**Kick-off: spacer-fitting drone**

Our customer maintains high-voltage lines. Its crews replace worn spacers from trolleys that hang on the conductors, which is slow and dangerous. It wants a drone that lands on a twin line, fits spacers and flies off. The first aircraft must be with crews next season, and crews must be able to change damaged parts in the field. We plan 20 a year.

- **Line:** two conductors side by side, 500 mm between centres, 24 to 34 mm in diameter, possibly live. One may hang 30 mm lower than the other.
- **Landing:** the pilot may be 150 mm off to either side. Hard landings reach three times the weight.
- **Spacer:** the customer's own type, 1.7 kg. It hooks over both conductors from above. Two upright M10 bolts, 390 mm apart with heads of 16 mm across flats, close its clamps at 35 N m.
- **Load:** three spacers a flight; the tool is rated for 6 kg.
- **Pace:** at most 60 s of tool work for each spacer.
- **Flight:** 120 kg ready to fly, 22 kW in hover, and six minutes of hover on a charge. The crews' chargers serve 66.6 V packs, and two people must be able to swap packs without tools.
- **Ground:** it travels on a trailer bed 1.3 m wide and stands safely on a 10° slope.
- **Weather:** -10 to 40 °C, with rain.
- **Cost:** parts and labour below 60,000 dollars an aircraft.

A small light-alloy workshop will build it. There is no money for moulds or dies, and two fitters do all the assembly.

Please come back with a layout, the sums behind it, and a plain list of what it misses.

## Design

## What the line and the spacer dictate

The spacer hooks on from above, so the tool works above the conductors and lowers it. The aircraft must also stay upright on two wires while the tool works.

My groups add up to 22 (motors, controllers, propellers) + 25 (hubs, arms) + 28 (batteries) + 27 (frame) + 21 (tool) + 11 (electronics, canopy) + 5 (spacers) = 139 kg. That is over the target, so I size for 139 kg, or 1,364 N. A hard landing puts 3 × 1,364 / 4 = 1,023 N on each leg or wire seat.

## Hanging on the wires, not standing on them

| Choice | Taken | Rejected |
|---|---|---|
| Batteries | At the foot of a tall frame, 1.45 m under the wires | On top, 0.3 m above the wires: the centre of gravity rises 28/139 × 1.75 = 0.35 m, from about 0.30 m below the wires to above them, and the aircraft topples |
| Frame | Sawn tubes, bolted | Welded: heat softens the T6 tube, and a bent leg cannot be changed in the field |
| Rotors | Four of 1,220 mm | Eight of 860 mm have the same disc area and might survive a motor failure, but double the motors, controllers and hinges; this model leaves them out for their price |
| Hub plates | 5 mm 7075 sheet | Carbon laminate: lighter but dearer |

## A funnel that finds the conductors

Two M-shaped end frames stand 860 mm apart along the line. Legs splay at 8.5° and inner guides close at 3.5°, so each wire slides up a narrowing gap into its seat. The nose between the guides is 42 mm to each side at its tip. A 34 mm conductor clears it with the aircraft 250 - 42 - 17 = 191 mm off centre.

The seats are 36 mm wide. With one wire 30 mm low, the two can lie √(500² + 30²) = 500.9 mm apart, and at -10 °C a polyethylene seat shrinks by 0.2 mm. A 34 mm seat would leave the thickest conductor no play for this; these leave it 36 - 34 = 2 mm.

Polyethylene strips take the rubbing. Each is fixed at its middle and slides 5 mm each way at its other screws; 30 K moves the farthest by about 4 mm.

A motor-driven keeper swings under each wire and presses it home with 15 N m / 0.070 m = 214 N. It has no brake, so a dead keeper lets go. Four brushes touch the conductors before other metal does and bring the frame to line potential.

A leg is 40 × 40 × 1.5 tube. A hard landing bends it at its lower corner-plate bolt: 1,023 N × 0.255 m / 2,858 mm³ = 91 MPa, against 6061-T6's yield of 240 MPa. That is straight down: about 250 N outward at the same foot, on a 1.7 m lever, uses up the rest. Sideways landings have to be worked out and may need a thicker leg.

## Bringing the spacer down

One spacer waits in the gripper and two in a magazine. Three weigh 5.2 kg. The carriage lowers 245 mm to the wires, two runners turn the bolts, the gripper opens, and the carriage rises 310 mm to clear the magazine. The next spacer then moves under it and is lifted out, and the magazine draws back.

| Axis | Needs | Has |
|---|---|---|
| Lift | Under 150 N of weight with 6 kg in the gripper, plus 80 N to pull a spacer from its ball plungers | 500 N, with brake |
| Gripper | 6 kg (59 N) and the plungers' 80 N held by friction on two rubber pads: 139 / (2 × 0.6) = 116 N | 200 N, self-locking |
| Nut runners, 2 | 35 N m | 40 N m, 60 peak |
| Magazine feed | Under 60 N at any slope | 200 N, self-locking |
| Rotors, 4 | 341 N each in hover | About 560 N; 21 N m rated, 32 peak |

At 50 rpm the thinnest conductor's 11.4 bolt turns take 14 s. Keepers (4 s), lift (6 + 6 s) and gripper (2 s) bring that to 32 s. Fetching the next spacer adds up to 15 s (magazine in and out 10, lift 3, gripper 2), so the motion takes about 47 s.

Each socket floats 12 mm on a spring until it finds its hexagon.

## Rotors that fold inside the feet

The ideal hover power over four discs (4.68 m²) is 1,364^1.5 / √(2 × 1.225 × 4.68) = 14.9 kW, so 22 kW asks for 68% overall efficiency. The motors drive the propellers directly.

One 6004 bearing in each motor carries the lift: with a 0.68 kN equivalent load against 9.4 kN, it lasts about 17,000 h at the average hover thrust.

Arms are bought carbon tubes, 70 mm outside and 66 inside. At the clamp's mouth, full thrust gives 560 N × 0.615 m, or about 50 MPa. Front arms fold back and rear arms forward, and one pin locks each arm in both positions.

At the root, 560 N × 0.72 m over plates 95 mm apart is 4.2 kN, shared by two 12 mm pins: 35 MPa of bearing pressure in a 5 mm plate. Folded webs keep the hubs square when left and right thrust differ.

The hubs are located by pairs of 6 mm dowels. Their fits absorb at most 0.008 mm of pitch error, which separate jigs cannot hold. At 20 a year, the shop screws plates, walls, root blocks and girders together and reams each dowel hole through both pieces.

## Making 20 without moulds

| Pieces | Material | Process |
|---|---|---|
| Legs, guides, beams, rails | 6061 tube | Saw, drill in jigs |
| Corner plates | 7075 | Laser |
| Ties, brackets, jaws, deck | 6061 | Laser or mill |
| Hub plates, girders | 7075 | Rout, ream together |
| Arm sockets, root blocks, blade clamps | 7075 | Mill |
| Hub walls; motor mounts | 6061 | Saw; mill |
| Motor bells, bases, necks | 6061 | Turn |
| Rotor shafts; lock pins | 42CrMo4; 303 | Turn |
| Webs, shelf, carriage, battery tray | 5052 | Laser, bend |
| Wire seats, noses, wear strips | HDPE | Rout; saw |
| Canopy, chin, power and busbar boxes, cradles | PA12 | Powder print |
| Busbars | Copper | Saw, drill, coat |

Sheet edges must suit a laser and brake, and tube ends a saw. Laser-cut edges come off raw and would cut the crews' hands, so the shop deburrs them all. Printing allows a faceted canopy with its posts and pads built in. Stators, magnet rings, controllers, propeller blades, linear guides, drives, packs and sensors are bought.

## 330 A up the middle, thin cables round the bay

Hover draws 22,000 / 66.6 = 330 A. It runs from both packs through a fuse and a latching contactor, up 70 mm² cables to copper busbars in the rear hub, then in 16 mm² pairs inside the arms (83 A each). Slack loops at the hinges allow folding.

Tool cables go round the fitting bay, clear of the spacer's path. One stop button cuts the tool alone; another cuts rotors and tool, and leaves the avionics on.

## Building it and keeping it flying

The rear frame comes first, then inner beams, girders, battery bay, lift and carriage. The front frame closes the bay. Magazine, hubs, arms, avionics and canopy follow. The hours that two fitters need for 20 a year are still to be worked out.

Two star knobs free the battery bar, and the packs leave sideways. A motor comes off complete with its mount, already balanced.

A hub plate or girder is reamed to its mates, so crews cannot change one alone. Their spares hold both hubs with their girders as one ready-reamed set. It bolts to the frame at two tabs on each girder, with 2 × 2 × 2 = 8 M6 screws in 6.6 mm holes, and needs no reaming there.

## Against the brief

| Target | Verdict |
|---|---|
| 24 to 34 mm conductors, 500 mm apart | To be tested: the seats are 36 mm wide on 500 mm centres, so the thickest conductor has 2 mm of play |
| One wire 30 mm low | To be tested; I estimate 40 mm is possible, 100 mm is not |
| Live line | To be tested; the customer must name the voltage, which sets the clearances |
| 150 mm landing error | Met: 191 mm |
| Hard landing, 3 × weight | To be tested; the leg is worked above, for a straight landing only |
| 35 N m on the bolts | To be tested: the runners are rated for 40 N m, but both turn the same way, and jaws and carriage must take the reaction |
| Three spacers, 6 kg | Three spacers: met, one in the gripper and two in the magazine. 6 kg in the gripper: to be tested, also with wet pads. A hard landing asks them for a friction of 3 × 59 / (2 × 200) = 0.44; failing that, the gripper must press harder |
| 60 s a spacer | To be tested: about 47 s of motion leaves 13 s for finding the bolts and the final tightening |
| 120 kg | **Missed:** about 139 kg loaded, 134 without spacers. Packs for just six minutes would save 28 × (1 - 6 / 8.7) = 9 kg, and eight rotors add some: what weight can the customer accept? |
| 22 kW hover | Doubtful at 139 kg: with 90% for motors and controllers, the propellers must reach 0.68 / 0.9 = 76%. Unless their maker's data show it, weight must fall or the discs grow |
| Six minutes | To be tested; 80% of 4.0 kWh at 22 kW gives 8.7 min |
| 66.6 V packs, swapped without tools | Met: two 66.6 V packs of 14 kg, with push-in plugs and two star knobs |
| Parts changed in the field | Met: legs, arms and motors unbolt; hub plates, hub walls, root blocks and girders are changed as one ready-reamed set, on 8 screws |
| First aircraft next season | To be tested; no piece waits for a mould, but the release waits for eight rotors |
| 1.3 m trailer | Met with four rotors: 1.16 m over the feet. With eight, to be worked out |
| 10° slope | To be tested; I estimate it tips at 14° |
| -10 to 40 °C, rain | To be tested |
| 60,000 dollars | Not costed; aluminium hubs, sawn tube and printed covers serve it, eight rotors do not. A full costing must precede release |

Weak spots:

- Full thrust is only 4 × 560 / 1,364 = 1.6 times the weight, and one dead motor drops the aircraft on whoever is below. It must get eight rotors after all, each of 2 × 1,364 / 8 = 341 N, so that six can carry it; weight, hover power, price, folding and tipping angle have to be worked out.
- The front motors hover at an estimated 20.7 of their rated 21 N m, because the centre of gravity lies ahead of the rotors' middle. The eight must be rated with room for this.
- The hubs twist against each other at an estimated 7.4 Hz, which the flight controller must tolerate. Its control loops have to be worked out for this, or the girders stiffened.
- One damaged hub plate or girder costs the crews a whole set of hubs and girders.
- The printed skid and chin have thin edges that may chip and must be thickened.

## Four rotors cannot spare one

Eight rotors are not in the model that follows. They, the full costing and the customer's answer on weight hold up its release.

design.py (build123d, millimetres) builds the pieces and their assembly, and ends with product, the parts list, where each made piece names the folder of its shop programs. Its other words: bodies: what moves as one, the first standing still; joins: how the copies of a body hold; joints: a tree, each at 0 in the pose drawn; stops: copies that meet at the end of a range; couples: gears, screws, belts and cables; followers: pushed along until they touch; springs: their two ends; cables: drawn only; order: each copy with the way it comes from, and how far; show: about six seconds of the product at work; yearly: how many are made in a year; spec: the ratings, loads, sizes and flows of such a product; drives: what moves each axis; tools: tool points with their payload; balances: it walks, flies, swims or balances; tolerances: datums, sizes and fits that matter, by piece. Part 1 of 5:

FILE: design.py
"""Line-landing quadrotor that fits spacers on twin overhead conductors. x runs along the line, nose forward."""
from collections import defaultdict, namedtuple
from contextlib import contextmanager
from functools import cache
from math import cos, radians, sin, tan

from build123d import *


# Conductors and M frame
WIRE_Y, WIRE_Z, SEAT_R = 250, 1795, 18                 # twin bundle at 500, conductors of 24 to 34
TOP, END_X, HALF_WIDTH = 1900, 430, 308
TUBE, BEAM_H, GUIDE_W, WALL, TUBE_R = 40, 60, 30, 1.5, 1.5
BEAM_Z, UNDER = TOP - BEAM_H / 2, TOP - BEAM_H
PAIR = 16                                              # two bolts of a beam joint, each side of its axis
SPLAY, LEG_Y, LEG_L, FOOT_H = 8.5, 288, 1825, 34
LEG_BOLTS, RAIL_DOWN, FOOT_SCREW = (25, 135), 1420, 15
GUIDE_LEAN, GUIDE_Y, GUIDE_Z, GUIDE_L = 3.5, 115, 340, 1446
GUIDE_BOLTS, TENON_BOLTS, CASE_SCREWS = (1362, 1424), (20, 60), (140, 330, 520)
MID_X, MID_Y, MID_Z = -75, 90, 590
INNER_Y, CROSS_X, BAY_Y, BAY_T = 125, 50, 290, 14
PLATE_T, PLATE_IN, PLATE_STEP, PLATE_LOW = 3, 70, 1745, 1680
SEAT_BOLT, SEAT_LOW = (222, 1822), 1758
EDGE_W, EDGE_T = 32, 6
LEG_EDGE, LEG_EDGE_SCREWS = (85, 1800), (110, 530, 945, 1360, 1775)
GUIDE_EDGE, GUIDE_EDGE_SCREWS = (0, 1416), (95, 400, 710, 1050, 1395)
EDGE_SLIDE, EDGE_FLOOR, EDGE_SLOTS = 10, 3.9, (6.4, 11)   # a strip is fixed at its middle and slides on shoulder screws, 5 each way in 35 K
PLAY = 0.4                                             # plugs and tenons in their tubes
PLUG_L, PLUG_SCREWS, SLEEVE_D, SLEEVE_WALL = 30, (8, 22), 10, 1.5
NOSE_T, NOSE_TIP, NOSE_KNEE, TENON_L, TENON_R = TUBE - 2 * WALL - PLAY, (42, 50), 220, 80, 5.5

# Battery bay and control case
BEND_T, BEND_R = 3, 4
TRAY_Z, TRAY_H, TRAY_LIP, TRAY_HALF = 205, 268, 28, 96
PACK_L, PACK_W, PACK_H, BAR_W, BAR_H = 154.4, 190, 241, 16, 20
MAT_T, FOAM_T, FOAM_SQUEEZE = 2, 6, 2                  # under and over the packs
SHELF_Z, SHELF_H, TIE_PITCH = 810, 62, 60
BOX_X, BOX_L, BOX_W, BOX_H, BOX_STEP, BOX_WALL = -206, 188, 190, 222, (31, 172), 2.5
PLUG_AT = (62, 60)                                     # main plugs on the box's step
CASE_T, CASE_LOW, CASE_TOP, CAP_H, CAP_SCREW, GLAND_YS, POWER_GLAND_YS = 2, 326, 885, 20, 112, (15, -15), (50, 85)
STOP_Y, GASKET_T, GASKET_GAP, LIMITER_D = -70, 3, 2, 8
SKID_W, SKID_T, SKID_SCREWS = 20, 6, (845, 755)
SINK_Z, SINK_L, SINK_W, SINK_BASE, FIN_H, FIN_PITCH, SINK_SCREW = 495, 220, 156, 6, 16, 10, (71, 85)
BOARD_Z, BOARD_L, BOARD_W, BOARD_T, BOARD_HOLE, GEAR_Z = 685, 150, 100, 1.6, (69, 44), 795
SCANNER_D, SCANNER_H, CAMERA_Y, CAMERA_Z = 90, 150, 100, 1760

# Fitting tool
STATION_X, SPACER_Z, MAGAZINE_XS = 225, 2040, (300, 355)
CLEAR, OVERRUN, HOOK_R, GRIP = 65, 5, 17.5, 40         # lift over the magazine, spare travel, spacer's hook, jaw's stroke
FITTED = SPACER_Z + HOOK_R - WIRE_Z - SEAT_R           # down to the seated conductors
LIFT_UP, LIFT_DOWN, FEED = CLEAR + OVERRUN, SPACER_Z - WIRE_Z + OVERRUN, MAGAZINE_XS[-1] - STATION_X + OVERRUN
SPACER_T, SPACER_VEE, SPACER_DEEP, JAW_PIN = 26, 35, 165, (18, -100)
HEAD_W, HEAD_TOP, CLAMP_PIVOT, TAIL_L, TAIL_R, TAIL_RISE, TAIL_W = 40, 36, (214, 4), 20, 6, 25, 16   # the spacer's clamps
BOLT_Y, BOLT_L, BOLT_TURNS, CLAMP_SHUT = 195, 35, 9.3, 52   # 7.7, 9.3 and 11.4 turns clamp conductors of 34, 30 and 24
BOLT_Z = CLAMP_PIVOT[1] + TAIL_L * sin(radians(TAIL_RISE)) + TAIL_R + BOLT_L
POST_Y, POST_T, POST_W, POST_Z, POST_L = 170, 20, 26, 1430, 530
RAIL, RAIL_PITCH, RAIL_END, BLOCK_H, BLOCK_L, BLOCK_HOLE = 15, 60, 20, 28, 60, 13            # 15 mm profile rail
LIFT_RAIL_L, FEED_RAIL_L, FEED_RAIL_X, BLOCK_ZS, FEED_BLOCK_X = 520, 280, 127, (1720, 1850), 330
POST_X = CROSS_X + TUBE / 2
CARRIAGE_X, CARRIAGE_T, CARRIAGE_R, HEAD_Z, HEAD_L = POST_X + POST_T + BLOCK_H, 5, 6.5, 128, 144
SCREW_X, SCREW_LEAD, NUT_Z, NUT_H, MOTOR_SHELF, TIE_T, BUMPER_H = 94, 2, 1730, 24, 10, 8, 10
JAW_T, PAD_T, PAD_SQUEEZE, BRACKET_T = 8, 2, 0.4, 6
FEED_Z, FEED_TRAY, FEED_T, CRADLE_Y, LUG_X = 1955, (270, 420), 4, 130, 280
KEEPER_Y, KEEPER_Z, KEEPER_L, KEEPER_T, KEEPER_X, KEEPER_D = 180, 1745, 125, 20, 38, 62
KEEPER_REACH, KEEPER_SHUT = 35, 92                     # the pad meets conductors of 34, 30 and 24 at 89, 92 and 97 degrees

# Aircraft
HUB_GAP, HUB_T, HUB_Y, GIRDER_T = 90, 5, INNER_Y + TUBE / 2, 4
FRONT_Z, REAR_Z, FRONT_WALL_X, REAR_WALL_X = 2375, 2075, 95, -75
FRONT_ROOT, REAR_ROOT = (265, 290, 66), (-250, 345, 135)   # x, y and heading of the left arms
FRONT_POST, REAR_POST, TAB_XS = (298, 60), (-262, 60), (-205, MID_X)
WALL_L, WALL_T, WALL_TOP_HOLE, WALL_SIDE_HOLE, WALL_DOWELS = 110, 14, 28, (45, 32), (14, 47)
WEB_AT, WEB_L, WEB_FLANGE, WEB_SCREWS = (-155.5, 236, 99), 226, 26, (-100, -34, 34, 100)     # x, y and heading of the left rear shear web
FRONT_WEB_X, REAR_WEB_X, WEB_PORT_D, WEB_PORT_PITCH = 64, -14, 44, 68                        # outer faces of the webs across the hubs; each web's three ports
PIN_D, PIN_Y, KNUCKLE_R, KNUCKLE_H, BUSH_D, BUSH_L = 12, 38, 16, 87.8, 14, 12
ROOT_T, ROOT_HALF, ROOT_GAP, PARK_Y = 15, 70, 0.2, 20
ROOT_SCREWS, ROOT_DOWELS, ROOT_WINDOW = (-58, 27), (-33, 4), (-47, 18, 64)                   # y toward the pivot; the window's edges and height
DIHEDRAL, SHOULDER_X, COLLAR_D, COLLAR_L, SEAT_START, SLIT = 11, 24, 78, 96, 3, 4
ARM_D, ARM_WALL, ARM_L, ARM_OVER, REAR_ROLL, WRAP_D, WRAP_END = 70, 2, 712, 52, 5, 73, 200
ARM_PLAY, CROSS_BOLT_X, CROSS_BOLT_D, GROMMET_D = 0.06, 66, 6.1, 30
MOUNT_TILT, MOUNT_L, MOUNT_W, MOUNT_TOP, MOUNT_POCKET, MOTOR_HOLE = 7, 90, 80, 110, 70, 32
ESC_AT, SADDLE_L, SADDLE_H, SADDLE_SCREW, ESC_SCREW = 495, 150, 78, (55, 45), (65, 36)
BELL_D, RIM_D, BELL_TOP, BELL_T, STATOR_D, STACK, STACK_Z = 149, 168, 80, 4, 130, 35, 24
BEARING_D, SHAFT_D, BEARING_W, TOWER_D, TOWER_Z, BASE_T = 42, 20, 12, 50, (-3, 58), 5        # 6004
NECK_D, NECK_H, NECK_HOLE_R, CLAMP_T, BLADE_BOLT, BLADE_ROOT, PROP_R = 56, 48, 18, 6, 52, 16, 610
SPIGOT_D, BLADE_PIN, BLADE_SHOULDER, BLADE_WASHER = 24, 10, 30, 1.5
CANOPY_TOP, CANOPY_WALL, MAST_X, MAST_D, COLLAR_H, MAST_TOP = 2586, 2.5, 306, 100, 45, 2908
ANTENNA_AT, CAMERA_BAR, CANOPY_SCREWS = (255, 187, 2590), (372, 2550), ((150, 95), (300, 132))
DECK_X, DECK_T, DAMPER_AT, DAMPER_H, CHIN_SCREW = 236, 2, (60, 104), 15, (298, 30)
BUSBAR_X, BUSBAR_Y, BUSBAR_L, BUSBAR_T, INSULATOR_X, INSULATOR_H = -135, 40, 180, 6, 78, 25

PX, NX, PY, NY, PZ, NZ = (1, 0, 0), (-1, 0, 0), (0, 1, 0), (0, -1, 0), (0, 0, 1), (0, 0, -1)
SIDES = (-1, 1)
ABOVE, BELOW = (Align.CENTER, Align.CENTER, Align.MIN), (Align.CENTER, Align.CENTER, Align.MAX)
CLINCH_M4, CLINCH_M6 = (5.4, 7.9, 2), (8.7, 11, 4)     # clinch nuts: hole, body and height
WASHER_M4 = (4.3, 9, 0.8)                              # ISO 7089: bore, diameter and thickness
CLINCH_D, RIVET_D = CLINCH_M4[0], 6                    # holes for M4 clinch nuts and M4 rivet nuts
SUNK_D = {4.5: 9, RIVET_D: 7}                          # countersinks for ISO 10642 M4 and for a rivet nut's head
CLIP_D, CLIP_T, CLIP_W, CLIP_TAB = 17, 2, 12, 18       # DIN 3016 cable clip
TIGHT, LEAD_IN = 0.02, 0.5                             # interference of bearing rings; chamfer at the mouth of a fit
DOWEL_D, DOWEL_L, DOWEL_SEAT = 6, 16, 11                # ISO 2338 m6, pressed into the block and H7 in the plate; both are reamed together
PITCH = {3: 0.5, 4: 0.7, 5: 0.8, 6: 1, 8: 1.25, 10: 1.5, 12: 1, 16: 1.5, 20: 1.5}   # M12, M16 and M20 are fine threads

# ---------------------------------------------------------------- shared features

Bore = namedtuple("Bore", "at into d depth kind")


def bores(points, into, d, depth, kind="plain"):
    """Holes. plain, reamed, tapped and sunk go through a wall; blind is tapped and seat is reamed, each with its drill's point."""
    return [Bore(tuple(p), tuple(into), d, depth, kind) for p in points]


def seen_from(frame, holes):
    """Holes given in a frame, in the coordinates that the frame stands in."""
    return [h._replace(at=tuple((frame * Pos(h.at)).position), into=tuple((frame * Pos(h.into)).position - frame.position)) for h in holes]


def lead_in(at, into, d):
    with Locations(Plane(at, z_dir=-Vector(into))):
        Cone(d / 2 - LEAD_IN, d / 2 + LEAD_IN, 2 * LEAD_IN, align=BELOW, mode=Mode.SUBTRACT)


def has_lead_in(hole):
    return hole.kind == "reamed" and hole.d > 6


def drill(*tables):
    """Cuts the holes into the piece being built."""
    for hole in (h for table in tables for h in table):
        with Locations(Plane(hole.at, z_dir=-Vector(hole.into))):
            Cylinder(hole.d / 2, hole.depth, align=BELOW, mode=Mode.SUBTRACT)
            if hole.kind == "sunk":
                Cone(0, SUNK_D[hole.d] / 2, SUNK_D[hole.d] / 2, align=BELOW, mode=Mode.SUBTRACT)
            if hole.kind in ("blind", "seat"):
                core, deep = ((hole.d - PITCH[hole.d]) / 2, hole.depth + 2.5 * PITCH[hole.d]) if hole.kind == "blind" else (hole.d / 2 - 0.1, hole.depth + 0.5)
                Cylinder(core, deep, align=BELOW, mode=Mode.SUBTRACT)
                with Locations((0, 0, -deep)):
                    Cone(0, core, core / tan(radians(59)), align=BELOW, mode=Mode.SUBTRACT)
        if has_lead_in(hole):
            lead_in(hole.at, hole.into, hole.d)


def corners(x, y, z=0):
    return [(i * x, j * y, z) for i in SIDES for j in SIDES]


def mirrored(half):
    """A closed outline from its right half."""
    return [*half, *[(-p[0], *p[1:]) for p in reversed(half) if p[0]]]


def outline(points, r=0):
    """A sketch through points (x, y) or (x, y, corner radius)."""
    twice_area = sum(a[0] * b[1] - a[1] * b[0] for a, b in zip(points, [*points[1:], points[0]]))
    with BuildSketch() as sketch:
        Polygon(*[p[:2] for p in (points if twice_area > 0 else points[::-1])], align=None)
        for p in points:
            if radius := p[2] if len(p) > 2 else r:
                fillet(sketch.vertices().sort_by_distance((p[0], p[1], 0))[0], radius)
    return sketch.sketch


def rounded(w, h, r):
    with BuildSketch() as sketch:
        RectangleRounded(w, h, r)
    return sketch.sketch


def box_section(w, h):
    with BuildSketch() as sketch:
        RectangleRounded(w, h, TUBE_R)
        Rectangle(w - 2 * WALL, h - 2 * WALL, mode=Mode.SUBTRACT)
    return sketch.sketch


def turned(profile):
    """Revolves (radius, z) points about z in the piece being built."""
    revolve(Plane.XZ * outline(profile), Axis.Z)


def flange(edge, shape, half, t, r):
    """Bends a flange up from the edge plane (x along the bend, y outward); shape is drawn over the base's underside."""
    with BuildSketch(Plane.YZ) as bend:
        with Locations((0, r + t)):
            Circle(r + t)
            Circle(r, mode=Mode.SUBTRACT)
        Rectangle(r + t, r + t, align=(Align.MIN, Align.MIN), mode=Mode.INTERSECT)
    extrude(edge * bend.sketch, half, both=True)
    extrude(edge * (Plane.XZ.offset(-r - t) * shape), t)


def sleeved(points, into, across=TUBE):
    """A bolt through a tube: the near wall passes a crush sleeve, which bears on the far wall."""
    return bores(points, into, SLEEVE_D + 0.2, WALL + 1) + bores(points, into, 6.6, across)


def nutted(points, into):
    """Holes for flush rivet nuts in a tube's wall."""
    return bores(points, into, RIVET_D, WALL + 1, "sunk")


def leg_y(z, face=0):
    return LEG_Y + (UNDER - z) * tan(radians(SPLAY)) + face * TUBE / 2 / cos(radians(SPLAY))


def guide_y(z, face=0):
    return GUIDE_Y + (z - GUIDE_Z) * tan(radians(GUIDE_LEAN)) + face * GUIDE_W / 2 / cos(radians(GUIDE_LEAN))


def on_leg(down):
    return LEG_Y + down * sin(radians(SPLAY)), UNDER - down * cos(radians(SPLAY))


def on_guide(up, out=0, foot=(GUIDE_Y, GUIDE_Z), lean=GUIDE_LEAN):
    s, c = sin(radians(lean)), cos(radians(lean))
    return foot[0] + up * s + out * c, foot[1] + up * c - out * s


# ---------------------------------------------------------------- M frame

def leg_bolts(hand, downs):
    return [(hand * TUBE / 2, 0, -s) for s in downs]


def foot_screws(hand):
    return bores([(hand * TUBE / 2, j * 9, FOOT_SCREW - LEG_L) for j in SIDES], (-hand, 0, 0), 4.5, WALL + 1)


LEG_NUTS = nutted([(0, -TUBE / 2, -s) for s in LEG_EDGE_SCREWS], PY)


def leg_holes(hand):
    return sleeved(leg_bolts(hand, (*LEG_BOLTS, RAIL_DOWN - PAIR, RAIL_DOWN + PAIR)), (-hand, 0, 0)) + foot_screws(hand) + LEG_NUTS


@cache
def make_right_leg():
    with BuildPart() as leg:
        extrude(Plane.XY.offset(-LEG_L) * box_section(TUBE, TUBE), LEG_L + TUBE)
        split(bisect_by=Plane.XY.rotated((-SPLAY, 0, 0)), keep=Keep.BOTTOM)
        drill(leg_holes(1))
    return leg.part


@cache
def make_left_leg():
    with BuildPart() as leg:
        add(mirror(make_right_leg(), Plane.YZ, mode=Mode.PRIVATE))
    return leg.part


def face_nuts(heights, faces=SIDES):
    return [h for i in faces for h in nutted([(i * TUBE / 2, 0, s) for s in heights], (-i, 0, 0))]


TENON_HOLES = bores([(TUBE / 2, 0, s) for s in TENON_BOLTS], NX, 6.6, TUBE)
GUIDE_SLEEVES = [(TUBE / 2, 0, s) for s in GUIDE_BOLTS]
GUIDE_NUTS = nutted([(0, GUIDE_W / 2, s) for s in GUIDE_EDGE_SCREWS], NY)
GUIDE_HOLES = TENON_HOLES + sleeved(GUIDE_SLEEVES, NX) + face_nuts(CASE_SCREWS) + GUIDE_NUTS


@cache
def make_guide():
    with BuildPart() as guide:
        extrude(box_section(TUBE, GUIDE_W), GUIDE_L)
        drill(GUIDE_HOLES)
    return guide.part


SHELF_SCREW_Y, SHELF_SCREW_Z = on_guide(CASE_SCREWS[-1])
TIE_NUTS, CLIP_NUTS = (SHELF_SCREW_Z - MID_Z, SHELF_SCREW_Z - MID_Z - TIE_PITCH), (810, 1130)
MIDDLE_GUIDE_HOLES = (TENON_HOLES + face_nuts(TIE_NUTS + CLIP_NUTS)
                      + bores([(0, GUIDE_W / 2, BEAM_Z - MID_Z + k * PAIR) for k in SIDES], NY, 6.6, GUIDE_W))


@cache
def make_middle_guide():
    with BuildPart() as guide:
        extrude(box_section(TUBE, GUIDE_W), TOP - MID_Z)
        drill(MIDDLE_GUIDE_HOLES)
    return guide.part


def beam_bolts(face, ys):
    """A cross beam lies along its z; its y is upright."""
    return [(face * TUBE / 2, k * PAIR, y) for y in ys for k in SIDES]


JUNCTION_NUTS, SCANNER_NUTS = nutted([(-TUBE / 2, 0, j * 48) for j in SIDES], PX), nutted(beam_bolts(1, (0,)), NX)
END_BEAM_HOLES = (sleeved(beam_bolts(1, (-BAY_Y, -INNER_Y, INNER_Y, BAY_Y)), NX) + SCANNER_NUTS + JUNCTION_NUTS
                  + bores([(0, BEAM_H / 2, j * WIRE_Y) for j in SIDES], NY, 13, BEAM_H))
HOME_Y = 55
HOME_NUTS = nutted([(TUBE / 2, 0, HOME_Y + j * 20) for j in SIDES], NX)
MIDDLE_BEAM_HOLES = sleeved(beam_bolts(1, (-INNER_Y, INNER_Y)), NX) + sleeved(beam_bolts(-1, (-BAY_Y, -POST_Y, POST_Y, BAY_Y)), PX) + HOME_NUTS + JUNCTION_NUTS


@cache
def make_end_beam():
    with BuildPart() as beam:
        extrude(box_section(TUBE, BEAM_H), HALF_WIDTH, both=True)
        drill(END_BEAM_HOLES)
    return beam.part


@cache
def make_middle_beam():
    with BuildPart() as beam:
        extrude(box_section(TUBE, BEAM_H), HALF_WIDTH, both=True)
        drill(MIDDLE_BEAM_HOLES)
    return beam.part


def plug_screws(length, faces):
    return [h for i in faces for h in bores([(i * TUBE / 2, k * PAIR, z) for s in PLUG_SCREWS for z in (s, length - s) for k in SIDES], (-i, 0, 0), 5.5, WALL + 1)]


SIDE_RAIL_L, INNER_X = 2 * END_X - TUBE, -END_X + TUBE / 2 + PLATE_T
INNER_L = CROSS_X - TUBE / 2 - INNER_X
SIDE_RAIL_HOLES = plug_screws(SIDE_RAIL_L, SIDES)
INNER_SLEEVES = beam_bolts(1, [x - INNER_X for x in TAB_XS])
INNER_BEAM_HOLES = plug_screws(INNER_L, SIDES) + sleeved(INNER_SLEEVES, NX)


@cache
def make_side_rail():
    with BuildPart() as rail:
        extrude(box_section(TUBE, BEAM_H), SIDE_RAIL_L)
        drill(SIDE_RAIL_HOLES)
    return rail.part


@cache
def make_inner_beam():
    with BuildPart() as beam:
        extrude(box_section(TUBE, BEAM_H), INNER_L)
        drill(INNER_BEAM_HOLES)
    return beam.part


PLUG_SIZE, GUIDE_PLUG_SIZE = (NOSE_T, BEAM_H - 2 * WALL - 1), (TUBE - 2 * WALL - 1, GUIDE_W - 2 * WALL - PLAY)
BEAM_PLUG_HOLES = (bores([(0, k * PAIR, 0) for k in SIDES], PZ, 6, PLUG_L, "tapped") + bores([(0, 0, 0)], PZ, 22, PLUG_L)
                   + [h for i in SIDES for h in bores([(i * NOSE_T / 2, k * PAIR, s) for s in PLUG_SCREWS for k in SIDES], (-i, 0, 0), 5, 10, "blind")])
GUIDE_PLUG_HOLES = bores([(0, GUIDE_PLUG_SIZE[1] / 2, k * PAIR) for k in SIDES], NY, 6, GUIDE_PLUG_SIZE[1], "tapped")


@cache
def make_beam_plug():
    with BuildPart() as plug:
        Box(*PLUG_SIZE, PLUG_L, align=ABOVE)
        drill(BEAM_PLUG_HOLES)
    return plug.part


@cache
def make_guide_plug():
    with BuildPart() as plug:
        Box(*GUIDE_PLUG_SIZE, BEAM_H)
        drill(GUIDE_PLUG_HOLES)
    return plug.part


@cache
def make_crush_sleeve():
    with BuildPart() as sleeve:
        Cylinder(SLEEVE_D / 2, TUBE - WALL, align=BELOW)
        Hole(SLEEVE_D / 2 - SLEEVE_WALL)
    return sleeve.part


JOINT_HOLES = bores([(0, k * PAIR, BRACKET_T) for k in SIDES], NZ, 6.6, BRACKET_T)


@cache
def make_joint_plate():   # leads the pull of a beam's two bolts into the tube's side walls
    with BuildPart() as plate:
        extrude(rounded(TUBE - 4, BEAM_H, 4), BRACKET_T)
        drill(JOINT_HOLES)
    return plate.part


BEAM_BOLTS = {y: [(y, BEAM_Z + k * PAIR) for k in SIDES] for y in (INNER_Y, BAY_Y)}
CORNER_BOLTS = [*map(on_leg, LEG_BOLTS), *map(on_guide, GUIDE_BOLTS), SEAT_BOLT]


def about_wire(points):
    """(y, z) of the frame, from the conductor's centre."""
    return [(p[0] - WIRE_Y, p[1] - WIRE_Z, *p[2:]) for p in points]


CORNER_PLATE_HOLES = (bores([(*p, PLATE_T / 2) for p in about_wire([*CORNER_BOLTS, *BEAM_BOLTS[INNER_Y], *BEAM_BOLTS[BAY_Y]])], NZ, 6.6, PLATE_T)
                      + bores([(*p, PLATE_T / 2) for p in about_wire([(CAMERA_Y + j * 15, CAMERA_Z) for j in SIDES])], NZ, 4.5, PLATE_T))


@cache
def make_corner_plate():   # masked bare under the bolts, which bond the frame's members to each other
    slot, window, eye = SEAT_R + 4, (102, 1812), (175, 1813)
    with BuildPart() as plate:
        with BuildSketch():
            add(outline(about_wire([(PLATE_IN, TOP), (HALF_WIDTH, TOP), (HALF_WIDTH, UNDER), (leg_y(PLATE_LOW, 1), PLATE_LOW), (leg_y(PLATE_LOW, -1), PLATE_LOW),
                                    (WIRE_Y + slot, WIRE_Z - 6), (WIRE_Y + slot, WIRE_Z + slot, 20), (WIRE_Y - slot, WIRE_Z + slot, 20), (WIRE_Y - slot, WIRE_Z - 6),
                                    (guide_y(SEAT_LOW + 6, 1), SEAT_LOW + 6), (guide_y(PLATE_LOW, 1), PLATE_LOW), (guide_y(PLATE_LOW, -1) - 4, PLATE_LOW), (160, PLATE_STEP, 25), (PLATE_IN, PLATE_STEP)]), 5))
            with Locations(about_wire([eye])):
                Circle(24, mode=Mode.SUBTRACT)
            with Locations(about_wire([window])):
                RectangleRounded(36, 50, 5, mode=Mode.SUBTRACT)
        extrude(amount=PLATE_T / 2, both=True)
        drill(CORNER_PLATE_HOLES)
    return plate.part


SEAT_HOLES = bores([(*about_wire([SEAT_BOLT])[0], TUBE / 2)], NZ, 6.6, TUBE)
SEAT_SWITCH_HOLE = bores([(0, UNDER - WIRE_Z, 0)], NY, 12, UNDER - WIRE_Z - SEAT_R + 2, "tapped")   # M12 x 1 to IEC 60947-5-2


@cache
def make_wire_seat():
    neck = WIRE_Z - 8
    with BuildPart() as seat:
        with BuildSketch():
            add(outline(about_wire([(207, UNDER, 2), (leg_y(UNDER, -1) - 0.2, UNDER, 1), (leg_y(SEAT_LOW, -1) - 0.2, SEAT_LOW, 1), (leg_y(SEAT_LOW, -1) - EDGE_T, SEAT_LOW, 2),
                                    (WIRE_Y + SEAT_R, neck), (WIRE_Y + SEAT_R, WIRE_Z), (WIRE_Y - SEAT_R, WIRE_Z), (WIRE_Y - SEAT_R, neck),
                                    (guide_y(SEAT_LOW, 1) + EDGE_T, SEAT_LOW, 2), (guide_y(SEAT_LOW, 1) + 0.3, SEAT_LOW, 1), (guide_y(WIRE_Z, 1) + 0.3, WIRE_Z, 20), (207,
                                            1818, 10)])))
            Circle(SEAT_R, mode=Mode.SUBTRACT)
        extrude(amount=TUBE / 2, both=True)
        drill(SEAT_HOLES, SEAT_SWITCH_HOLE)
    return seat.part


def edging_holes(ends, screws):
    """The fixed screw in the middle, and the four that ride in slots."""
    points = [(0, EDGE_T / 2, s - ends[0]) for s in screws]
    return bores([points.pop(2)], NY, 4.5, EDGE_T, "sunk"), bores([(0, -EDGE_T / 2, z) for _, _, z in points], NY, 0, 0)


def edging(ends, screws):
    fixed, sliding = edging_holes(ends, screws)
    with BuildPart() as strip:
        extrude(rounded(EDGE_W, EDGE_T, 2), ends[1] - ends[0])
        for width, floor in zip(EDGE_SLOTS, (0, EDGE_FLOOR)):
            with BuildSketch(Plane.XZ.offset(EDGE_T / 2 - floor)):
                with Locations([(0, h.at[2]) for h in sliding]):
                    SlotCenterToCenter(EDGE_SLIDE, width, rotation=90)
            extrude(amount=-EDGE_T, mode=Mode.SUBTRACT)
        drill(fixed)
    return strip.part


@cache
def make_leg_edging():
    return edging(LEG_EDGE, LEG_EDGE_SCREWS)


@cache
def make_guide_edging():
    return edging(GUIDE_EDGE, GUIDE_EDGE_SCREWS)


BRUSH_T, BRUSH_BOLTS = 4, about_wire([SEAT_BOLT, on_guide(GUIDE_BOLTS[1])])


@cache
def make_bonding_brush():   # its bristles meet the conductor before any other metal and bring the frame to the line's potential
    (y0, z0), (y1, z1) = BRUSH_BOLTS
    with BuildPart() as brush:
        with BuildSketch():
            add(outline([(y0 + 7, z0 + 7, 5), (y0 - 8, z0 + 7, 5), (y1 - 8, z1 - 7, 5), (y1 + 8, z1 - 7, 5), (y0 + 5, -12, 2)]))
            add(outline([(y0, -10), (-6, -6), (-6, 10), (y0, 6)]))
        extrude(amount=BRUSH_T / 2, both=True)
        drill(bores([(*p, BRUSH_T / 2) for p in BRUSH_BOLTS], NZ, 6.6, BRUSH_T))
    return brush.part


def nose_outline(foot, lean, out):
    """The tapered frame with a tenon for each guide; y is the height above the floor."""
    half = GUIDE_PLUG_SIZE[1] / 2
    at = lambda up, across, r: (*on_guide(up, across, foot, lean), r)
    return outline(mirrored([(*NOSE_TIP, 22), at(NOSE_KNEE - foot[1], out, 90), at(-TENON_R, out, 1), at(-TENON_R, half, TENON_R), at(TENON_L, half, 3),
                             at(TENON_L, -half, 3), at(-TENON_R, -half, TENON_R)]))


def both_sides(points, z):
    return [(j * p[0], p[1], z) for j in SIDES for p in points]


TRAY_BOLTS, MIDDLE_TRAY_BOLTS = [on_guide(s) for s in TENON_BOLTS], [(MID_Y - 3, GUIDE_Z + s) for s in TENON_BOLTS]
NOSE_HOLES = bores(both_sides(TRAY_BOLTS, NOSE_T / 2), NZ, 6.6, NOSE_T)
MIDDLE_NOSE_HOLES = bores(both_sides([(MID_Y, MID_Z + s) for s in TENON_BOLTS] + MIDDLE_TRAY_BOLTS, NOSE_T / 2), NZ, 6.6, NOSE_T)


@cache
def make_nose():
    with BuildPart() as nose:
        with BuildSketch():
            add(nose_outline((GUIDE_Y, GUIDE_Z), GUIDE_LEAN, GUIDE_W / 2 + EDGE_T))
            add(outline(mirrored([(0, 78), (66, 200), (66, 272)]), 14), mode=Mode.SUBTRACT)
            for points in ([(82, 208), (112, 236), (114, 312), (82, 312)], [(8, 288), (66, 288), (66, 318), (8, 318)]):
                for j in SIDES:
                    add(outline([(j * y, z) for y, z in points], 7), mode=Mode.SUBTRACT)
        extrude(amount=NOSE_T / 2, both=True)
        drill(NOSE_HOLES)
    return nose.part


@cache
def make_middle_nose():
    with BuildPart() as nose:
        with BuildSketch():
            add(nose_outline((MID_Y, MID_Z), 0, GUIDE_W / 2 + EDGE_T))
            add(outline(mirrored([(0, 45), (84, 240)]), 22), mode=Mode.SUBTRACT)
            add(outline(mirrored([(86, 262), (86, 320), (74, 340), (74, 420), (86, 440), (86, 560)]), 12), mode=Mode.SUBTRACT)
        extrude(amount=NOSE_T / 2, both=True)
        drill(MIDDLE_NOSE_HOLES)
    return nose.part


TIE_HOLES = bores(corners(MID_Y, TIE_PITCH / 2, PLATE_T), NZ, 4.5, PLATE_T)


@cache
def make_guide_tie():
    with BuildPart() as tie:
        with BuildSketch():
            RectangleRounded(2 * MID_Y + GUIDE_W, TIE_PITCH + 26, 5)
            RectangleRounded(60, 54, 5, mode=Mode.SUBTRACT)
        extrude(amount=PLATE_T)
        drill(TIE_HOLES)
    return tie.part


@cache
def make_foot():
    with BuildPart() as foot:
        Box(TUBE + 2, TUBE + 2, FOOT_H, align=BELOW)
        fillet(foot.edges().filter_by(lambda e: e.center().Z < -1), 12)
        extrude(rounded(TUBE - 2 * WALL, TUBE - 2 * WALL, 3), 2 * FOOT_SCREW)
        drill([h._replace(at=(h.at[0], h.at[1], FOOT_SCREW), d=3.2, depth=16) for h in foot_screws(1)])
    return foot.part


# ---------------------------------------------------------------- battery bay

BAY_REAR = -END_X + TUBE / 2
TRAY_L, SHELF_L = MID_X - NOSE_T / 2 - BAY_REAR, MID_X - TUBE / 2 - BAY_REAR
TRAY_X, SHELF_X, BEND_OUT = BAY_REAR + TRAY_L / 2, BAY_REAR + SHELF_L / 2, BEND_T + BEND_R
BAR_Z = BEND_T + MAT_T + PACK_H + FOAM_T - FOAM_SQUEEZE + BAR_H / 2


def end_edges(length):
    return [Plane((i * (length / 2 - BEND_OUT), 0, 0), x_dir=(0, -i, 0), z_dir=PZ) for i in SIDES]


TRAY_EDGES = [Plane((0, j * TRAY_HALF, 0), x_dir=(j, 0, 0), z_dir=PZ) for j in SIDES] + end_edges(TRAY_L)
TRAY_HOLES = [h for i, bolts in zip(SIDES, (TRAY_BOLTS, MIDDLE_TRAY_BOLTS))
              for h in bores([(i * (TRAY_L / 2 - BEND_T), j * y, z - TRAY_Z) for y, z in bolts for j in SIDES], (i, 0, 0), 6.6, BEND_T)]
TRAY_BAR_HOLES = [h for i in SIDES for h in bores([(i * TRAY_L / 2, 0, BAR_Z)], (-i, 0, 0), 6.6, BEND_T)]


def tray_floor(inset=0):
    with BuildSketch() as floor:
        Rectangle(TRAY_L - 2 * BEND_OUT - 2 * inset, 2 * TRAY_HALF - 2 * inset)
        with GridLocations(145, 1, 2, 1):
            RectangleRounded(105, 140, 15, mode=Mode.SUBTRACT)
    return floor.sketch


@cache
def make_battery_mat():
    with BuildPart() as mat:
        extrude(tray_floor(1), MAT_T)
    return mat.part


@cache
def make_battery_tray():
    lip, root = TRAY_L / 2 - 20, TRAY_HALF - 6
    with BuildPart() as tray:
        extrude(tray_floor(), BEND_T)
        for edge in TRAY_EDGES[:2]:
            flange(edge, outline(mirrored([(lip, BEND_OUT), (lip, TRAY_LIP, 6)])), lip, BEND_T, BEND_R)
        for edge, half in zip(TRAY_EDGES[2:], (guide_y(GUIDE_Z, 1) + 2, MID_Y + GUIDE_W / 2)):
            wall = outline(mirrored([(root, BEND_OUT), (root, 45, 10), (half, 130, 10), (half, TRAY_H, 10)])) - outline(mirrored([(62, 45), (62, 230)]), 14)
            flange(edge, wall, root, BEND_T, BEND_R)
        drill(TRAY_HOLES, TRAY_BAR_HOLES)
    return tray.part


BAR_L = TRAY_L - 2 * BEND_T
BAR_INSERT_L = 14
BAR_HOLES = [h for k in SIDES for h in bores([(0, 0, k * BAR_L / 2)], (0, 0, -k), 10, BAR_INSERT_L + 3, "blind")]


@cache
def make_battery_bar():
    with BuildPart() as bar:
        extrude(rounded(BAR_W, BAR_H, 1), BAR_L / 2, both=True)
        drill(BAR_HOLES)
    return bar.part


@cache
def make_star_knob():   # DIN 6336, M6 x 16
    with BuildPart() as knob:
        turned([(0, -16), (3, -16), (3, 0), (7, 0), (7, 10), (16, 12), (16, 20), (0, 21)])
        with PolarLocations(18, 7):
            Cylinder(5, 21, align=ABOVE, mode=Mode.SUBTRACT)
    return knob.part


@cache
def make_foam_strip():
    with BuildPart() as strip:
        Box(BAR_W - 2, FOAM_T, BAR_L - 30)
    return strip.part


PACK_TOP, PACK_POLES, PACK_PLUG_H = 366, [(i * 22, 52) for i in SIDES], 34
PACK_SOCKETS = [h for p, d in zip(PACK_POLES, (12, 10)) for h in bores([(*p, PACK_TOP)], NZ, d, 20)]   # plus and minus differ, so the plug fits one way only


@cache
def make_battery_pack():
    with BuildPart() as pack:
        extrude(rounded(PACK_L, PACK_W + 8.6, 10), 24)
        chamfer(pack.edges().group_by(Axis.Z)[0], 3)
        extrude(Plane.XY.offset(24) * rounded(PACK_L - 9, PACK_W - 2, 8), PACK_H - 59)
        extrude(Plane.XY.offset(PACK_H - 35) * rounded(PACK_L - 7, PACK_W, 10), 35)
        for j in SIDES:
            extrude(Plane((0, j * 52, PACK_H)) * rounded(PACK_L - 20, 80, 12), 85, taper=5)
        with Locations((0, -52, PACK_H + 85)):
            with GridLocations(16, 1, 5, 1):
                Box(6, 90, 50, mode=Mode.SUBTRACT)
        with BuildSketch(Plane.XZ.offset(52)):
            with Locations((0, PACK_H + 140)):
                RectangleRounded(PACK_L - 40, 140, 24)
                RectangleRounded(PACK_L - 72, 100, 10, mode=Mode.SUBTRACT)
        extrude(amount=20, both=True)
        with Locations([(*p, PACK_H + 85) for p in PACK_POLES]):
            Cylinder(15, PACK_TOP - PACK_H - 85, align=ABOVE)
        drill(PACK_SOCKETS)
    return pack.part


@cache
def make_pack_plug():
    with BuildPart() as plug:
        extrude(rounded(74, 28, 13), 22)
        for socket in PACK_SOCKETS:
            with Locations((socket.at[0], 0, 0)):
                Cylinder(socket.d / 2 + TIGHT, 18, align=BELOW)
                Cone(13, 9, PACK_PLUG_H, align=ABOVE)
    return plug.part


SHELF_EDGES, BOX_ON_SHELF, CONVERTER_X = end_edges(SHELF_L), BOX_X - SHELF_X, -102
BOX_SCREWS = corners(BOX_L / 2 - 10, BOX_W / 2 - 10)
FUSE_AT, CONTACTOR_AT, FEED_D = (-22, 55), (-18, -48), 22                 # in the box
FEED_HOLES, RISER_HOLES = [(-68, 10), (-40, 5), (17, 10), (45, 10), (-76, -22)], [(-122, j * 124) for j in SIDES]
SHELF_HOLES = [h for i, y in zip(SIDES, (SHELF_SCREW_Y, MID_Y))
               for h in bores([(i * (SHELF_L / 2 - BEND_T), j * y, SHELF_SCREW_Z - SHELF_Z) for j in SIDES], (i, 0, 0), 4.5, BEND_T)]
SHELF_BOX_HOLES = bores([(BOX_ON_SHELF + x, y, 0) for x, y, _ in BOX_SCREWS], PZ, 4.5, BEND_T)
SHELF_UNIT_HOLES = bores([(CONVERTER_X, j * 108, BEND_T) for j in SIDES]
                         + [(BOX_ON_SHELF + x + i * reach, y, BEND_T) for (x, y), reach in ((FUSE_AT, 53), (CONTACTOR_AT, 41)) for i in SIDES], NZ, 4.5, BEND_T)


@cache
def make_shelf():
    flat, halves = SHELF_L / 2 - BEND_OUT, (SHELF_SCREW_Y + 11, MID_Y + GUIDE_W / 2)
    with BuildPart() as shelf:
        with BuildSketch():
            add(outline([(-flat, -halves[0]), (-flat + 20, -halves[0]), (flat - 20, -halves[1]), (flat, -halves[1]),
                         (flat, halves[1]), (flat - 20, halves[1]), (-flat + 20, halves[0]), (-flat, halves[0])]))
            with Locations([(BOX_ON_SHELF + x, y) for x, y in FEED_HOLES + RISER_HOLES]):
                Circle(FEED_D / 2, mode=Mode.SUBTRACT)
        extrude(amount=BEND_T)
        for edge, half in zip(SHELF_EDGES, halves):
            flange(edge, outline(mirrored([(half, BEND_OUT), (half, SHELF_H, 5)])), half, BEND_T, BEND_R)
        drill(SHELF_HOLES, SHELF_BOX_HOLES, SHELF_UNIT_HOLES)
    return shelf.part


FAN_AT, FAN_HOLE, MAIN_PLUG_SCREW = (-32, 165), 25, 24
MAIN_STOP_AT, BOX_LEADS = (-60, BOX_W / 2, 85), bores([(-BOX_L / 2, y, 100) for y in (-30, 0, 30)], PX, 10, BOX_WALL)
FAN_SCREWS = bores([(FAN_AT[0] + x, -BOX_W / 2, FAN_AT[1] + z) for x, z, _ in corners(FAN_HOLE, FAN_HOLE)], PY, 4.5, BOX_WALL)
LID_X, LID_L, LID_W, LID_T, HATCH = -31.5, 100, 184, 6, (84, 148)         # the box is wired and serviced through its top
LID_SCREWS = bores([(LID_X + x, y, BOX_H + LID_T) for x, y, _ in corners(38, 85)], NZ, 4.5, LID_T)
BRANCH_Z, BRANCH_SCREWS = 165, 43                                         # fuse block on the rear wall


@cache
def make_power_box():
    def side(inset):
        x = BOX_L / 2 - inset
        return outline([(-x, 0), (x, 0), (x, BOX_STEP[1] - inset, 4), (BOX_STEP[0] - inset, BOX_STEP[1] - inset, 3),
                        (BOX_STEP[0] - inset, BOX_H - inset, 12 - inset), (-x, BOX_H - inset, 12 - inset)])
    plugs = [(PLUG_AT[0], j * PLUG_AT[1] + k * MAIN_PLUG_SCREW, BOX_STEP[1]) for j in SIDES for k in SIDES]
    with BuildPart() as box:
        extrude(Plane.XZ * side(0), BOX_W / 2, both=True)
        extrude(Plane.XZ * side(BOX_WALL), BOX_W / 2 - BOX_WALL, both=True, mode=Mode.SUBTRACT)
        with Locations(BOX_SCREWS):
            Box(16, 16, 18, align=ABOVE)
        with Locations(plugs):
            Cylinder(5.5, 14, align=BELOW)
        with Locations([(*h.at[:2], BOX_H) for h in LID_SCREWS]):
            Box(12, 16, 18, align=BELOW)
        extrude(Plane((LID_X, 0, BOX_H)) * rounded(HATCH[0] + 4, HATCH[1] + 4, 8), 3)
        extrude(Plane((LID_X, 0, BOX_H)) * rounded(*HATCH, 6), 5, both=True, mode=Mode.SUBTRACT)
        for half, mode, inset in ((45, Mode.ADD, 0), (43, Mode.SUBTRACT, 2)):   # rain hood over the air outlet
            hood = [(BOX_W / 2, FAN_AT[1] - 36), (BOX_W / 2 + 14 - inset, FAN_AT[1] - 36), (BOX_W / 2 + 14 - inset, FAN_AT[1] + 28 - inset), (BOX_W / 2, FAN_AT[1] + 40 - 1.5 * inset)]
            extrude(Plane.YZ.offset(FAN_AT[0]) * outline(hood), half, both=True, mode=mode)
        with BuildSketch(Plane.XZ.offset(BOX_W / 2)):
            with Locations(FAN_AT):
                for outer in (28, 19):
                    Circle(outer)
                    Circle(outer - 6, mode=Mode.SUBTRACT)
                for angle in (45, -45):
                    Rectangle(60, 4, rotation=angle, mode=Mode.SUBTRACT)
        extrude(amount=-BOX_WALL, mode=Mode.SUBTRACT)
        with Locations((FAN_AT[0], BOX_W / 2, FAN_AT[1])):
            with GridLocations(12, 1, 7, 1):
                Box(5, 4 * BOX_WALL, 60, mode=Mode.SUBTRACT)   # air outlet
        drill(FAN_SCREWS, bores(BOX_SCREWS, PZ, 3.3, 14), bores(plugs, NZ, 3.3, 14),
              bores([(PLUG_AT[0], j * PLUG_AT[1], BOX_STEP[1]) for j in SIDES], NZ, 24.5, BOX_WALL),
              BOX_LEADS, bores([MAIN_STOP_AT], NY, 16.5, BOX_WALL), bores([(*h.at[:2], BOX_H) for h in LID_SCREWS], NZ, 3.3, 15),
              bores([(-BOX_L / 2, j * BRANCH_SCREWS, BRANCH_Z) for j in SIDES], PX, 4.5, BOX_WALL))
    return box.part


@cache
def make_power_lid():   # closes over the raised rim of the hatch
    with BuildPart() as lid:
        extrude(Plane((LID_X, 0, BOX_H)) * rounded(LID_L, LID_W, 6), LID_T)
        chamfer(lid.edges().group_by(Axis.Z)[-1], 1)
        extrude(Plane((LID_X, 0, BOX_H)) * rounded(HATCH[0] + 5, HATCH[1] + 5, 8.5), LID_T - BOX_WALL, mode=Mode.SUBTRACT)
        drill(LID_SCREWS)
    return lid.part


@cache
def make_fan():
    with BuildPart() as fan:
        extrude(rounded(60, 60, 4), 15)
        Hole(28)
        Cylinder(13, 15, align=ABOVE)
        with Locations((0, 0, 7.5)):
            with PolarLocations(20.5, 7):
                Box(17, 13, 1.2, rotation=(40, 0, 0))
        drill(bores(corners(FAN_HOLE, FAN_HOLE), PZ, 4.3, 15))
    return fan.part


MAIN_PLUG_HOLES, MAIN_PLUG_H = bores([(0, k * MAIN_PLUG_SCREW, 4) for k in SIDES], NZ, 4.5, 4), 132


@cache
def make_main_plug():
    with BuildPart() as plug:
        extrude(rounded(40, 60, 8), 4)
        turned([(0, -25), (12, -25), (12, 4), (17, 4), (17, 30), (19, 32), (19, 70), (16, 72), (16, 80), (19, 82), (19, 115), (12, MAIN_PLUG_H), (0, MAIN_PLUG_H)])
        drill(MAIN_PLUG_HOLES)
    return plug.part


# ---------------------------------------------------------------- control case: x across the line, y the height above the floor

def case_outline():
    return outline(mirrored([(guide_y(CASE_LOW, 1), CASE_LOW), (guide_y(CASE_TOP, 1), CASE_TOP)]), 6)


CASE_HOLES = bores(both_sides([*map(on_guide, CASE_SCREWS), (CAP_SCREW, CASE_TOP - CAP_H / 2)], CASE_T), NZ, 4.5, CASE_T)
CASE_BOLT_HOLES = bores(both_sides(TRAY_BOLTS, CASE_T), NZ, 6.6, CASE_T)
SINK_POINTS = [(x, SINK_Z + y) for x, y, _ in corners(*SINK_SCREW)]
FIN_FIELD = 12 * FIN_PITCH + 2
BOARD_SCREWS = [(i * BOARD_HOLE[0], j * BOARD_HOLE[1]) for i in (-1, 0, 1) for j in SIDES]
STANDOFFS = [(x, BOARD_Z + y, CASE_T) for x, y in BOARD_SCREWS]
GEAR_Y = 72
NOTCH = (50, 14)                                       # width and depth of the finger notch in the lid
CASE_CLINCHES = bores([(j * GEAR_Y + i * 33, GEAR_Z, 0) for j in SIDES for i in SIDES], PZ, CLINCH_D, CASE_T, "reamed")
CASE_BACK_HOLES = bores(STANDOFFS, NZ, 4.2, CASE_T, "reamed") + bores([(0, z, CASE_T) for z in SKID_SCREWS], NZ, 4.5, CASE_T) + CASE_CLINCHES


@cache
def make_case_front():
    with BuildPart() as lid:
        with BuildSketch():
            add(case_outline())
            with Locations((0, SINK_Z)):
                RectangleRounded(FIN_FIELD + 2, SINK_L + 2, 1, mode=Mode.SUBTRACT)
            add(outline(mirrored([(0, CASE_TOP - NOTCH[1], 4), (NOTCH[0], CASE_TOP + NOTCH[1])])), mode=Mode.SUBTRACT)
        extrude(amount=CASE_T)
        drill(CASE_HOLES, bores([(*p, CASE_T) for p in SINK_POINTS], NZ, 4.5, CASE_T))
        drill([h._replace(d=13) for h in CASE_BOLT_HOLES])   # lifts off over the nuts of the nose's bolts
    return lid.part


@cache
def make_case_back():   # bedded in sealant, like the cap and the heat sink; the case drains past the nose
    with BuildPart() as back:
        extrude(case_outline(), CASE_T)
        drill(CASE_HOLES, CASE_BOLT_HOLES, CASE_BACK_HOLES)
    return back.part


@cache
def make_case_gasket():   # closed-cell foam under the lid, over the cap and down both guides
    low, under = GUIDE_Z + TENON_BOLTS[1] + 12, CASE_TOP - CAP_H + 1
    with BuildPart() as gasket:
        with BuildSketch():
            add(outline(mirrored([(guide_y(low, 0.8), low), (guide_y(CASE_TOP, 0.8), CASE_TOP - 1)]), 4))
            add(outline(mirrored([(guide_y(low - 20, -0.8), low - 20), (guide_y(under, -0.8), under)]), 4), mode=Mode.SUBTRACT)
        extrude(amount=GASKET_T)
        drill([h._replace(at=(*h.at[:2], GASKET_T), d=LIMITER_D - 0.2, depth=GASKET_T) for h in CASE_HOLES])
    return gasket.part

SKID_HOLES = bores([(0, z, -SKID_T) for z in SKID_SCREWS], PZ, 4.5, SKID_T, "sunk")


@cache
def make_case_skid():   # on the case's back: leads a fitted spacer past the top edge and the screw heads at take-off
    low = SKID_SCREWS[1] - 40
    with BuildPart() as skid:
        ramp = [(low, 0), (low + 20, -SKID_T), (CASE_TOP + 5, -SKID_T, 20), (CASE_TOP + 55, CASE_T + 4), (CASE_TOP + 55, CASE_T + 7), (CASE_TOP + 0.3, CASE_T + 7), (CASE_TOP + 0.3, 0)]
        extrude(Plane.YZ * outline(ramp), SKID_W / 2, both=True)
        drill(SKID_HOLES)
    return skid.part


CAP_HALF = guide_y(CASE_TOP - CAP_H / 2, -1) - 0.3
CAP_GLANDS = bores([(y, CAP_H / 2, 0) for y in GLAND_YS], NY, 16, CAP_H, "tapped")
CAP_POWER_GLANDS = bores([(y, CAP_H / 2, 0) for y in POWER_GLAND_YS], NY, 20, CAP_H, "tapped")   # M20 x 1.5 to EN 60423
CAP_STOP = bores([(STOP_Y, CAP_H / 2, 0)], NY, 16, CAP_H, "tapped")
CAP_HOLES = CAP_GLANDS + CAP_POWER_GLANDS + CAP_STOP + bores(both_sides([(CAP_SCREW, 0)], TUBE / 2), NZ, 4, 12, "blind") + bores(both_sides([(CAP_SCREW, 0)], -TUBE / 2), PZ, 4, 12, "blind")


@cache
def make_case_cap():
    slant = CAP_H / 2 * tan(radians(GUIDE_LEAN))
    with BuildPart() as cap:
        extrude(outline(mirrored([(CAP_HALF - slant, -CAP_H / 2), (CAP_HALF + slant, CAP_H / 2)])), TUBE / 2, both=True)
        drill(CAP_HOLES)
    return cap.part


BEZEL_HOLES = bores(corners(*SINK_SCREW, PLATE_T), NZ, 4.5, PLATE_T)


@cache
def make_bezel():
    with BuildPart() as bezel:
        with BuildSketch():
            RectangleRounded(SINK_W + 6, SINK_L + 36, 8)
            RectangleRounded(FIN_FIELD + 2, SINK_L + 2, 1, mode=Mode.SUBTRACT)
        extrude(amount=PLATE_T)
        drill(BEZEL_HOLES)
    return bezel.part


def sink_section():
    """The extruded profile: base below y = 0, thirteen fins above; the middle one is a rib."""
    fins = [(k * FIN_PITCH + i * (1 if k else 3), y) for k in range(6, -7, -1) for i, y in ((1, 0), (1, FIN_H), (-1, FIN_H), (-1, 0))]
    return [(-SINK_W / 2, -SINK_BASE), (SINK_W / 2, -SINK_BASE), (SINK_W / 2, 0), *fins, (-SINK_W / 2, 0)]


SINK_HOLES = bores([(i * SINK_SCREW[0], 0, z) for i in SIDES for z in (-SINK_SCREW[1], 0, SINK_SCREW[1])], NY, 4, SINK_BASE, "tapped")


@cache
def make_heat_sink():
    with BuildPart() as sink:
        extrude(outline(sink_section()), SINK_L / 2, both=True)
        drill(SINK_HOLES)
    return sink.part


BOARD_HOLES = bores([(*p, BOARD_T) for p in BOARD_SCREWS], NZ, 3.2, BOARD_T)
BOARD_SOCKETS = {"supply": (55, 42), "bus": (41, 42), "sensors": (22, 42), "stop": (-17, 42), "coil": (-53, 42), "computer": (18, -42)}


@cache
def make_tool_board():
    with BuildPart() as board:
        Box(BOARD_L, BOARD_W, BOARD_T, align=ABOVE)
        drill(BOARD_HOLES)
    return board.part


@cache
def make_stop_button():   # 16 mm panel hole
    with BuildPart() as button:
        turned([(0, -28), (8, -28), (8, 0), (12, 0), (12, 6), (7, 6), (7, 12), (16, 12), (16, 18), (10, 22), (0, 22)])
    return button.part


# ---------------------------------------------------------------- lift, gripper, nut runners, magazine, keepers

def rail_stations(length):
    return range(RAIL_END, length, RAIL_PITCH)


def rail_screws(length):
    return bores([(x, 0, RAIL - 5.3) for x in rail_stations(length)], NZ, 4.5, RAIL)


def rail_section(more):
    half = RAIL / 2 + more
    return Plane.YZ * outline(mirrored([(half, -more), (half, 7), (half - 2, 9), (half, 11), (half, RAIL + more)]))


@cache
def make_rail(length):
    with BuildPart() as rail:
        extrude(rail_section(0), length)
        drill(rail_screws(length), bores([(x, 0, RAIL) for x in rail_stations(length)], NZ, 7.5, 5.3))
    return rail.part


BLOCK_THREADS = bores(corners(BLOCK_HOLE, BLOCK_HOLE, BLOCK_H), NZ, 4, 5, "tapped")


@cache
def make_rail_block():
    with BuildPart() as block:
        with Locations((0, 0, 4.3)):
            Box(40, 34, BLOCK_H - 4.3, align=ABOVE)
            Box(BLOCK_L, 33, BLOCK_H - 5, align=ABOVE)
        extrude(rail_section(0.05), BLOCK_L, both=True, mode=Mode.SUBTRACT)
        drill(BLOCK_THREADS)
    return block.part


POST_END_SCREW = 7
UPRIGHT_HOLES = (bores([(POST_T / 2, 0, z) for z in rail_stations(LIFT_RAIL_L)], NX, 4, 12, "blind")
                 + bores([(-POST_T / 2, 0, BEAM_Z - POST_Z + k * PAIR) for k in SIDES], PX, 6, POST_T, "tapped")
                 + [h for z, into in ((0, PZ), (POST_L, NZ)) for h in bores([(-2, j * POST_END_SCREW, z) for j in SIDES], into, 5, 12, "blind")])


@cache
def make_upright():
    with BuildPart() as upright:
        extrude(rounded(POST_T, POST_W, 1), POST_L)
        drill(UPRIGHT_HOLES)
    return upright.part


BUMPER_X, LOW_BUMPER = 41.5, (29.5, POST_Y - 13.5)     # from the upright's back
TIE_SCREWS = bores([(POST_T / 2 - 2, j * POST_Y + k * POST_END_SCREW, -TIE_T) for j in SIDES for k in SIDES], PZ, 5.5, TIE_T)
TIE_BUMPERS = bores([(LOW_BUMPER[0], j * LOW_BUMPER[1], 0) for j in SIDES], NZ, 4, TIE_T, "tapped")
LIFT_TIE_HOLES = TIE_SCREWS + TIE_BUMPERS + bores([(SCREW_X - POST_X, -INNER_Y, -TIE_T)], PZ, 16 - 0.75 * TIGHT, TIE_T, "reamed")   # 688 bearing


@cache
def make_lift_tie():   # flush with the rails, so that a fitted spacer slides past it at take-off
    end, face = POST_Y + POST_W / 2 + 3, POST_T + RAIL
    with BuildPart() as tie:
        extrude(outline([(-2, -end), (face, -end), (face, -INNER_Y + 18), (16, -INNER_Y + 50), (16, INNER_Y - 10), (face, POST_Y - 24), (face, end), (-2, end)], 5), -TIE_T)
        drill(LIFT_TIE_HOLES)
    return tie.part


POST_CAP_SCREWS = bores([(POST_T / 2 - 2, k * POST_END_SCREW, TIE_T) for k in SIDES], NZ, 5.5, TIE_T)
POST_CAP_HOLES = POST_CAP_SCREWS + bores([(BUMPER_X, 0, TIE_T)], NZ, 4, TIE_T, "tapped")


@cache
def make_upright_cap():
    with BuildPart() as cap:
        extrude(outline([(-2, -18), (47, -18), (47, 18), (-2, 18)], 5), TIE_T)
        drill(POST_CAP_HOLES)
    return cap.part


@cache
def make_bumper():
    with BuildPart() as bumper:
        turned([(0, -6), (2, -6), (2, 0), (5, 0), (5, BUMPER_H - 1), (4, BUMPER_H), (0, BUMPER_H)])
    return bumper.part


SERVO_HOLE, SERVO_PILOT, SERVO_HALF, SERVO_H = 16, 20, 22, 185   # 40 mm flange
SERVO_BRACKET_BOLTS = bores([(POST_X - SCREW_X + BRACKET_T, 0, BEAM_Z - TOP - MOTOR_SHELF + k * PAIR) for k in SIDES], NX, 6.6, BRACKET_T)
SERVO_BRACKET_TAPS = bores(corners(SERVO_HOLE, SERVO_HOLE), NZ, 4, MOTOR_SHELF + 2, "blind")


@cache
def make_servo_bracket():
    back = POST_X - SCREW_X
    with BuildPart() as bracket:
        side = outline([(back, 0), (back, -BEAM_H - MOTOR_SHELF), (back + BRACKET_T, -BEAM_H - MOTOR_SHELF), (back + BRACKET_T, -MOTOR_SHELF, 5.5),
                        (SERVO_HALF, -MOTOR_SHELF), (SERVO_HALF, 0)])
        extrude(Plane.XZ * side, SERVO_HALF, both=True)
        with BuildSketch():
            with Locations((20, 0)):
                SlotCenterToCenter(40, SERVO_PILOT + 0.2)
        extrude(amount=-MOTOR_SHELF - 5, mode=Mode.SUBTRACT)
        drill(SERVO_BRACKET_BOLTS, SERVO_BRACKET_TAPS)
    return bracket.part


SERVO_SCREWS = bores(corners(SERVO_HOLE, SERVO_HOLE, 6), NZ, 4.5, 6)
SCREW_FOOT, FOOT_BEARING_W = POST_Z - TIE_T - TOP - MOTOR_SHELF, 5   # the foot floats in a 688 bearing, over a DIN 6799 clip


@cache
def make_lift_servo():   # from the flange up: fixed bearing block, coupling, motor, brake and encoder
    with BuildPart() as servo:
        extrude(rounded(40, 40, 3), 6)
        turned([(0, -3), (SERVO_PILOT / 2, -3), (SERVO_PILOT / 2, 3), (18.5, 3), (18.5, 30), (16, 32), (16, 54), (18.5, 56), (18.5, 125), (17.5, 126), (18.5, 127), (18.5, 160),
                (17, 161), (17, SERVO_H), (0, SERVO_H)])
        with Locations((0, 0, -3)):
            Cylinder(6.05, 13, align=ABOVE, mode=Mode.SUBTRACT)
        with Locations((0, 0, 10)):
            Cylinder(10, 55, align=ABOVE, mode=Mode.SUBTRACT)
        drill(SERVO_SCREWS)
    return servo.part


@cache
def make_ball_screw():
    with BuildPart() as screw:
        foot = [(0, -3.5), (3.5, -3.5), (3.98, -3), (3.98, -1.3), (3, -1.3), (3, -0.55), (3.98, -0.55), (3.98, FOOT_BEARING_W + 0.5), (5, FOOT_BEARING_W + 0.5), (6, FOOT_BEARING_W + 1.5)]
        turned([*[(r, SCREW_FOOT + z) for r, z in foot], (6, 10.05), (9.7, 10.05), (9.7, 64.9), (0, 64.9)])
    return screw.part


NUT_HOLE, NUT_D = 15, 20
NUT_SCREWS = bores([(0, j * NUT_HOLE, -6) for j in SIDES], PZ, 4.5, 6)


@cache
def make_ball_nut():
    with BuildPart() as nut:
        extrude(rounded(24, 39, 8), -6)
        Cylinder(NUT_D / 2, NUT_H - 2, align=ABOVE)
        Hole(6.05)
        drill(NUT_SCREWS)
    return nut.part


NUT_BRACKET_TAPS = bores([(0, j * NUT_HOLE, 0) for j in SIDES], PZ, 4, NUT_H, "tapped")
NUT_BRACKET_FACE = bores([(CARRIAGE_X - SCREW_X, j * NUT_HOLE, NUT_H / 2) for j in SIDES], NX, 5, 11, "blind")
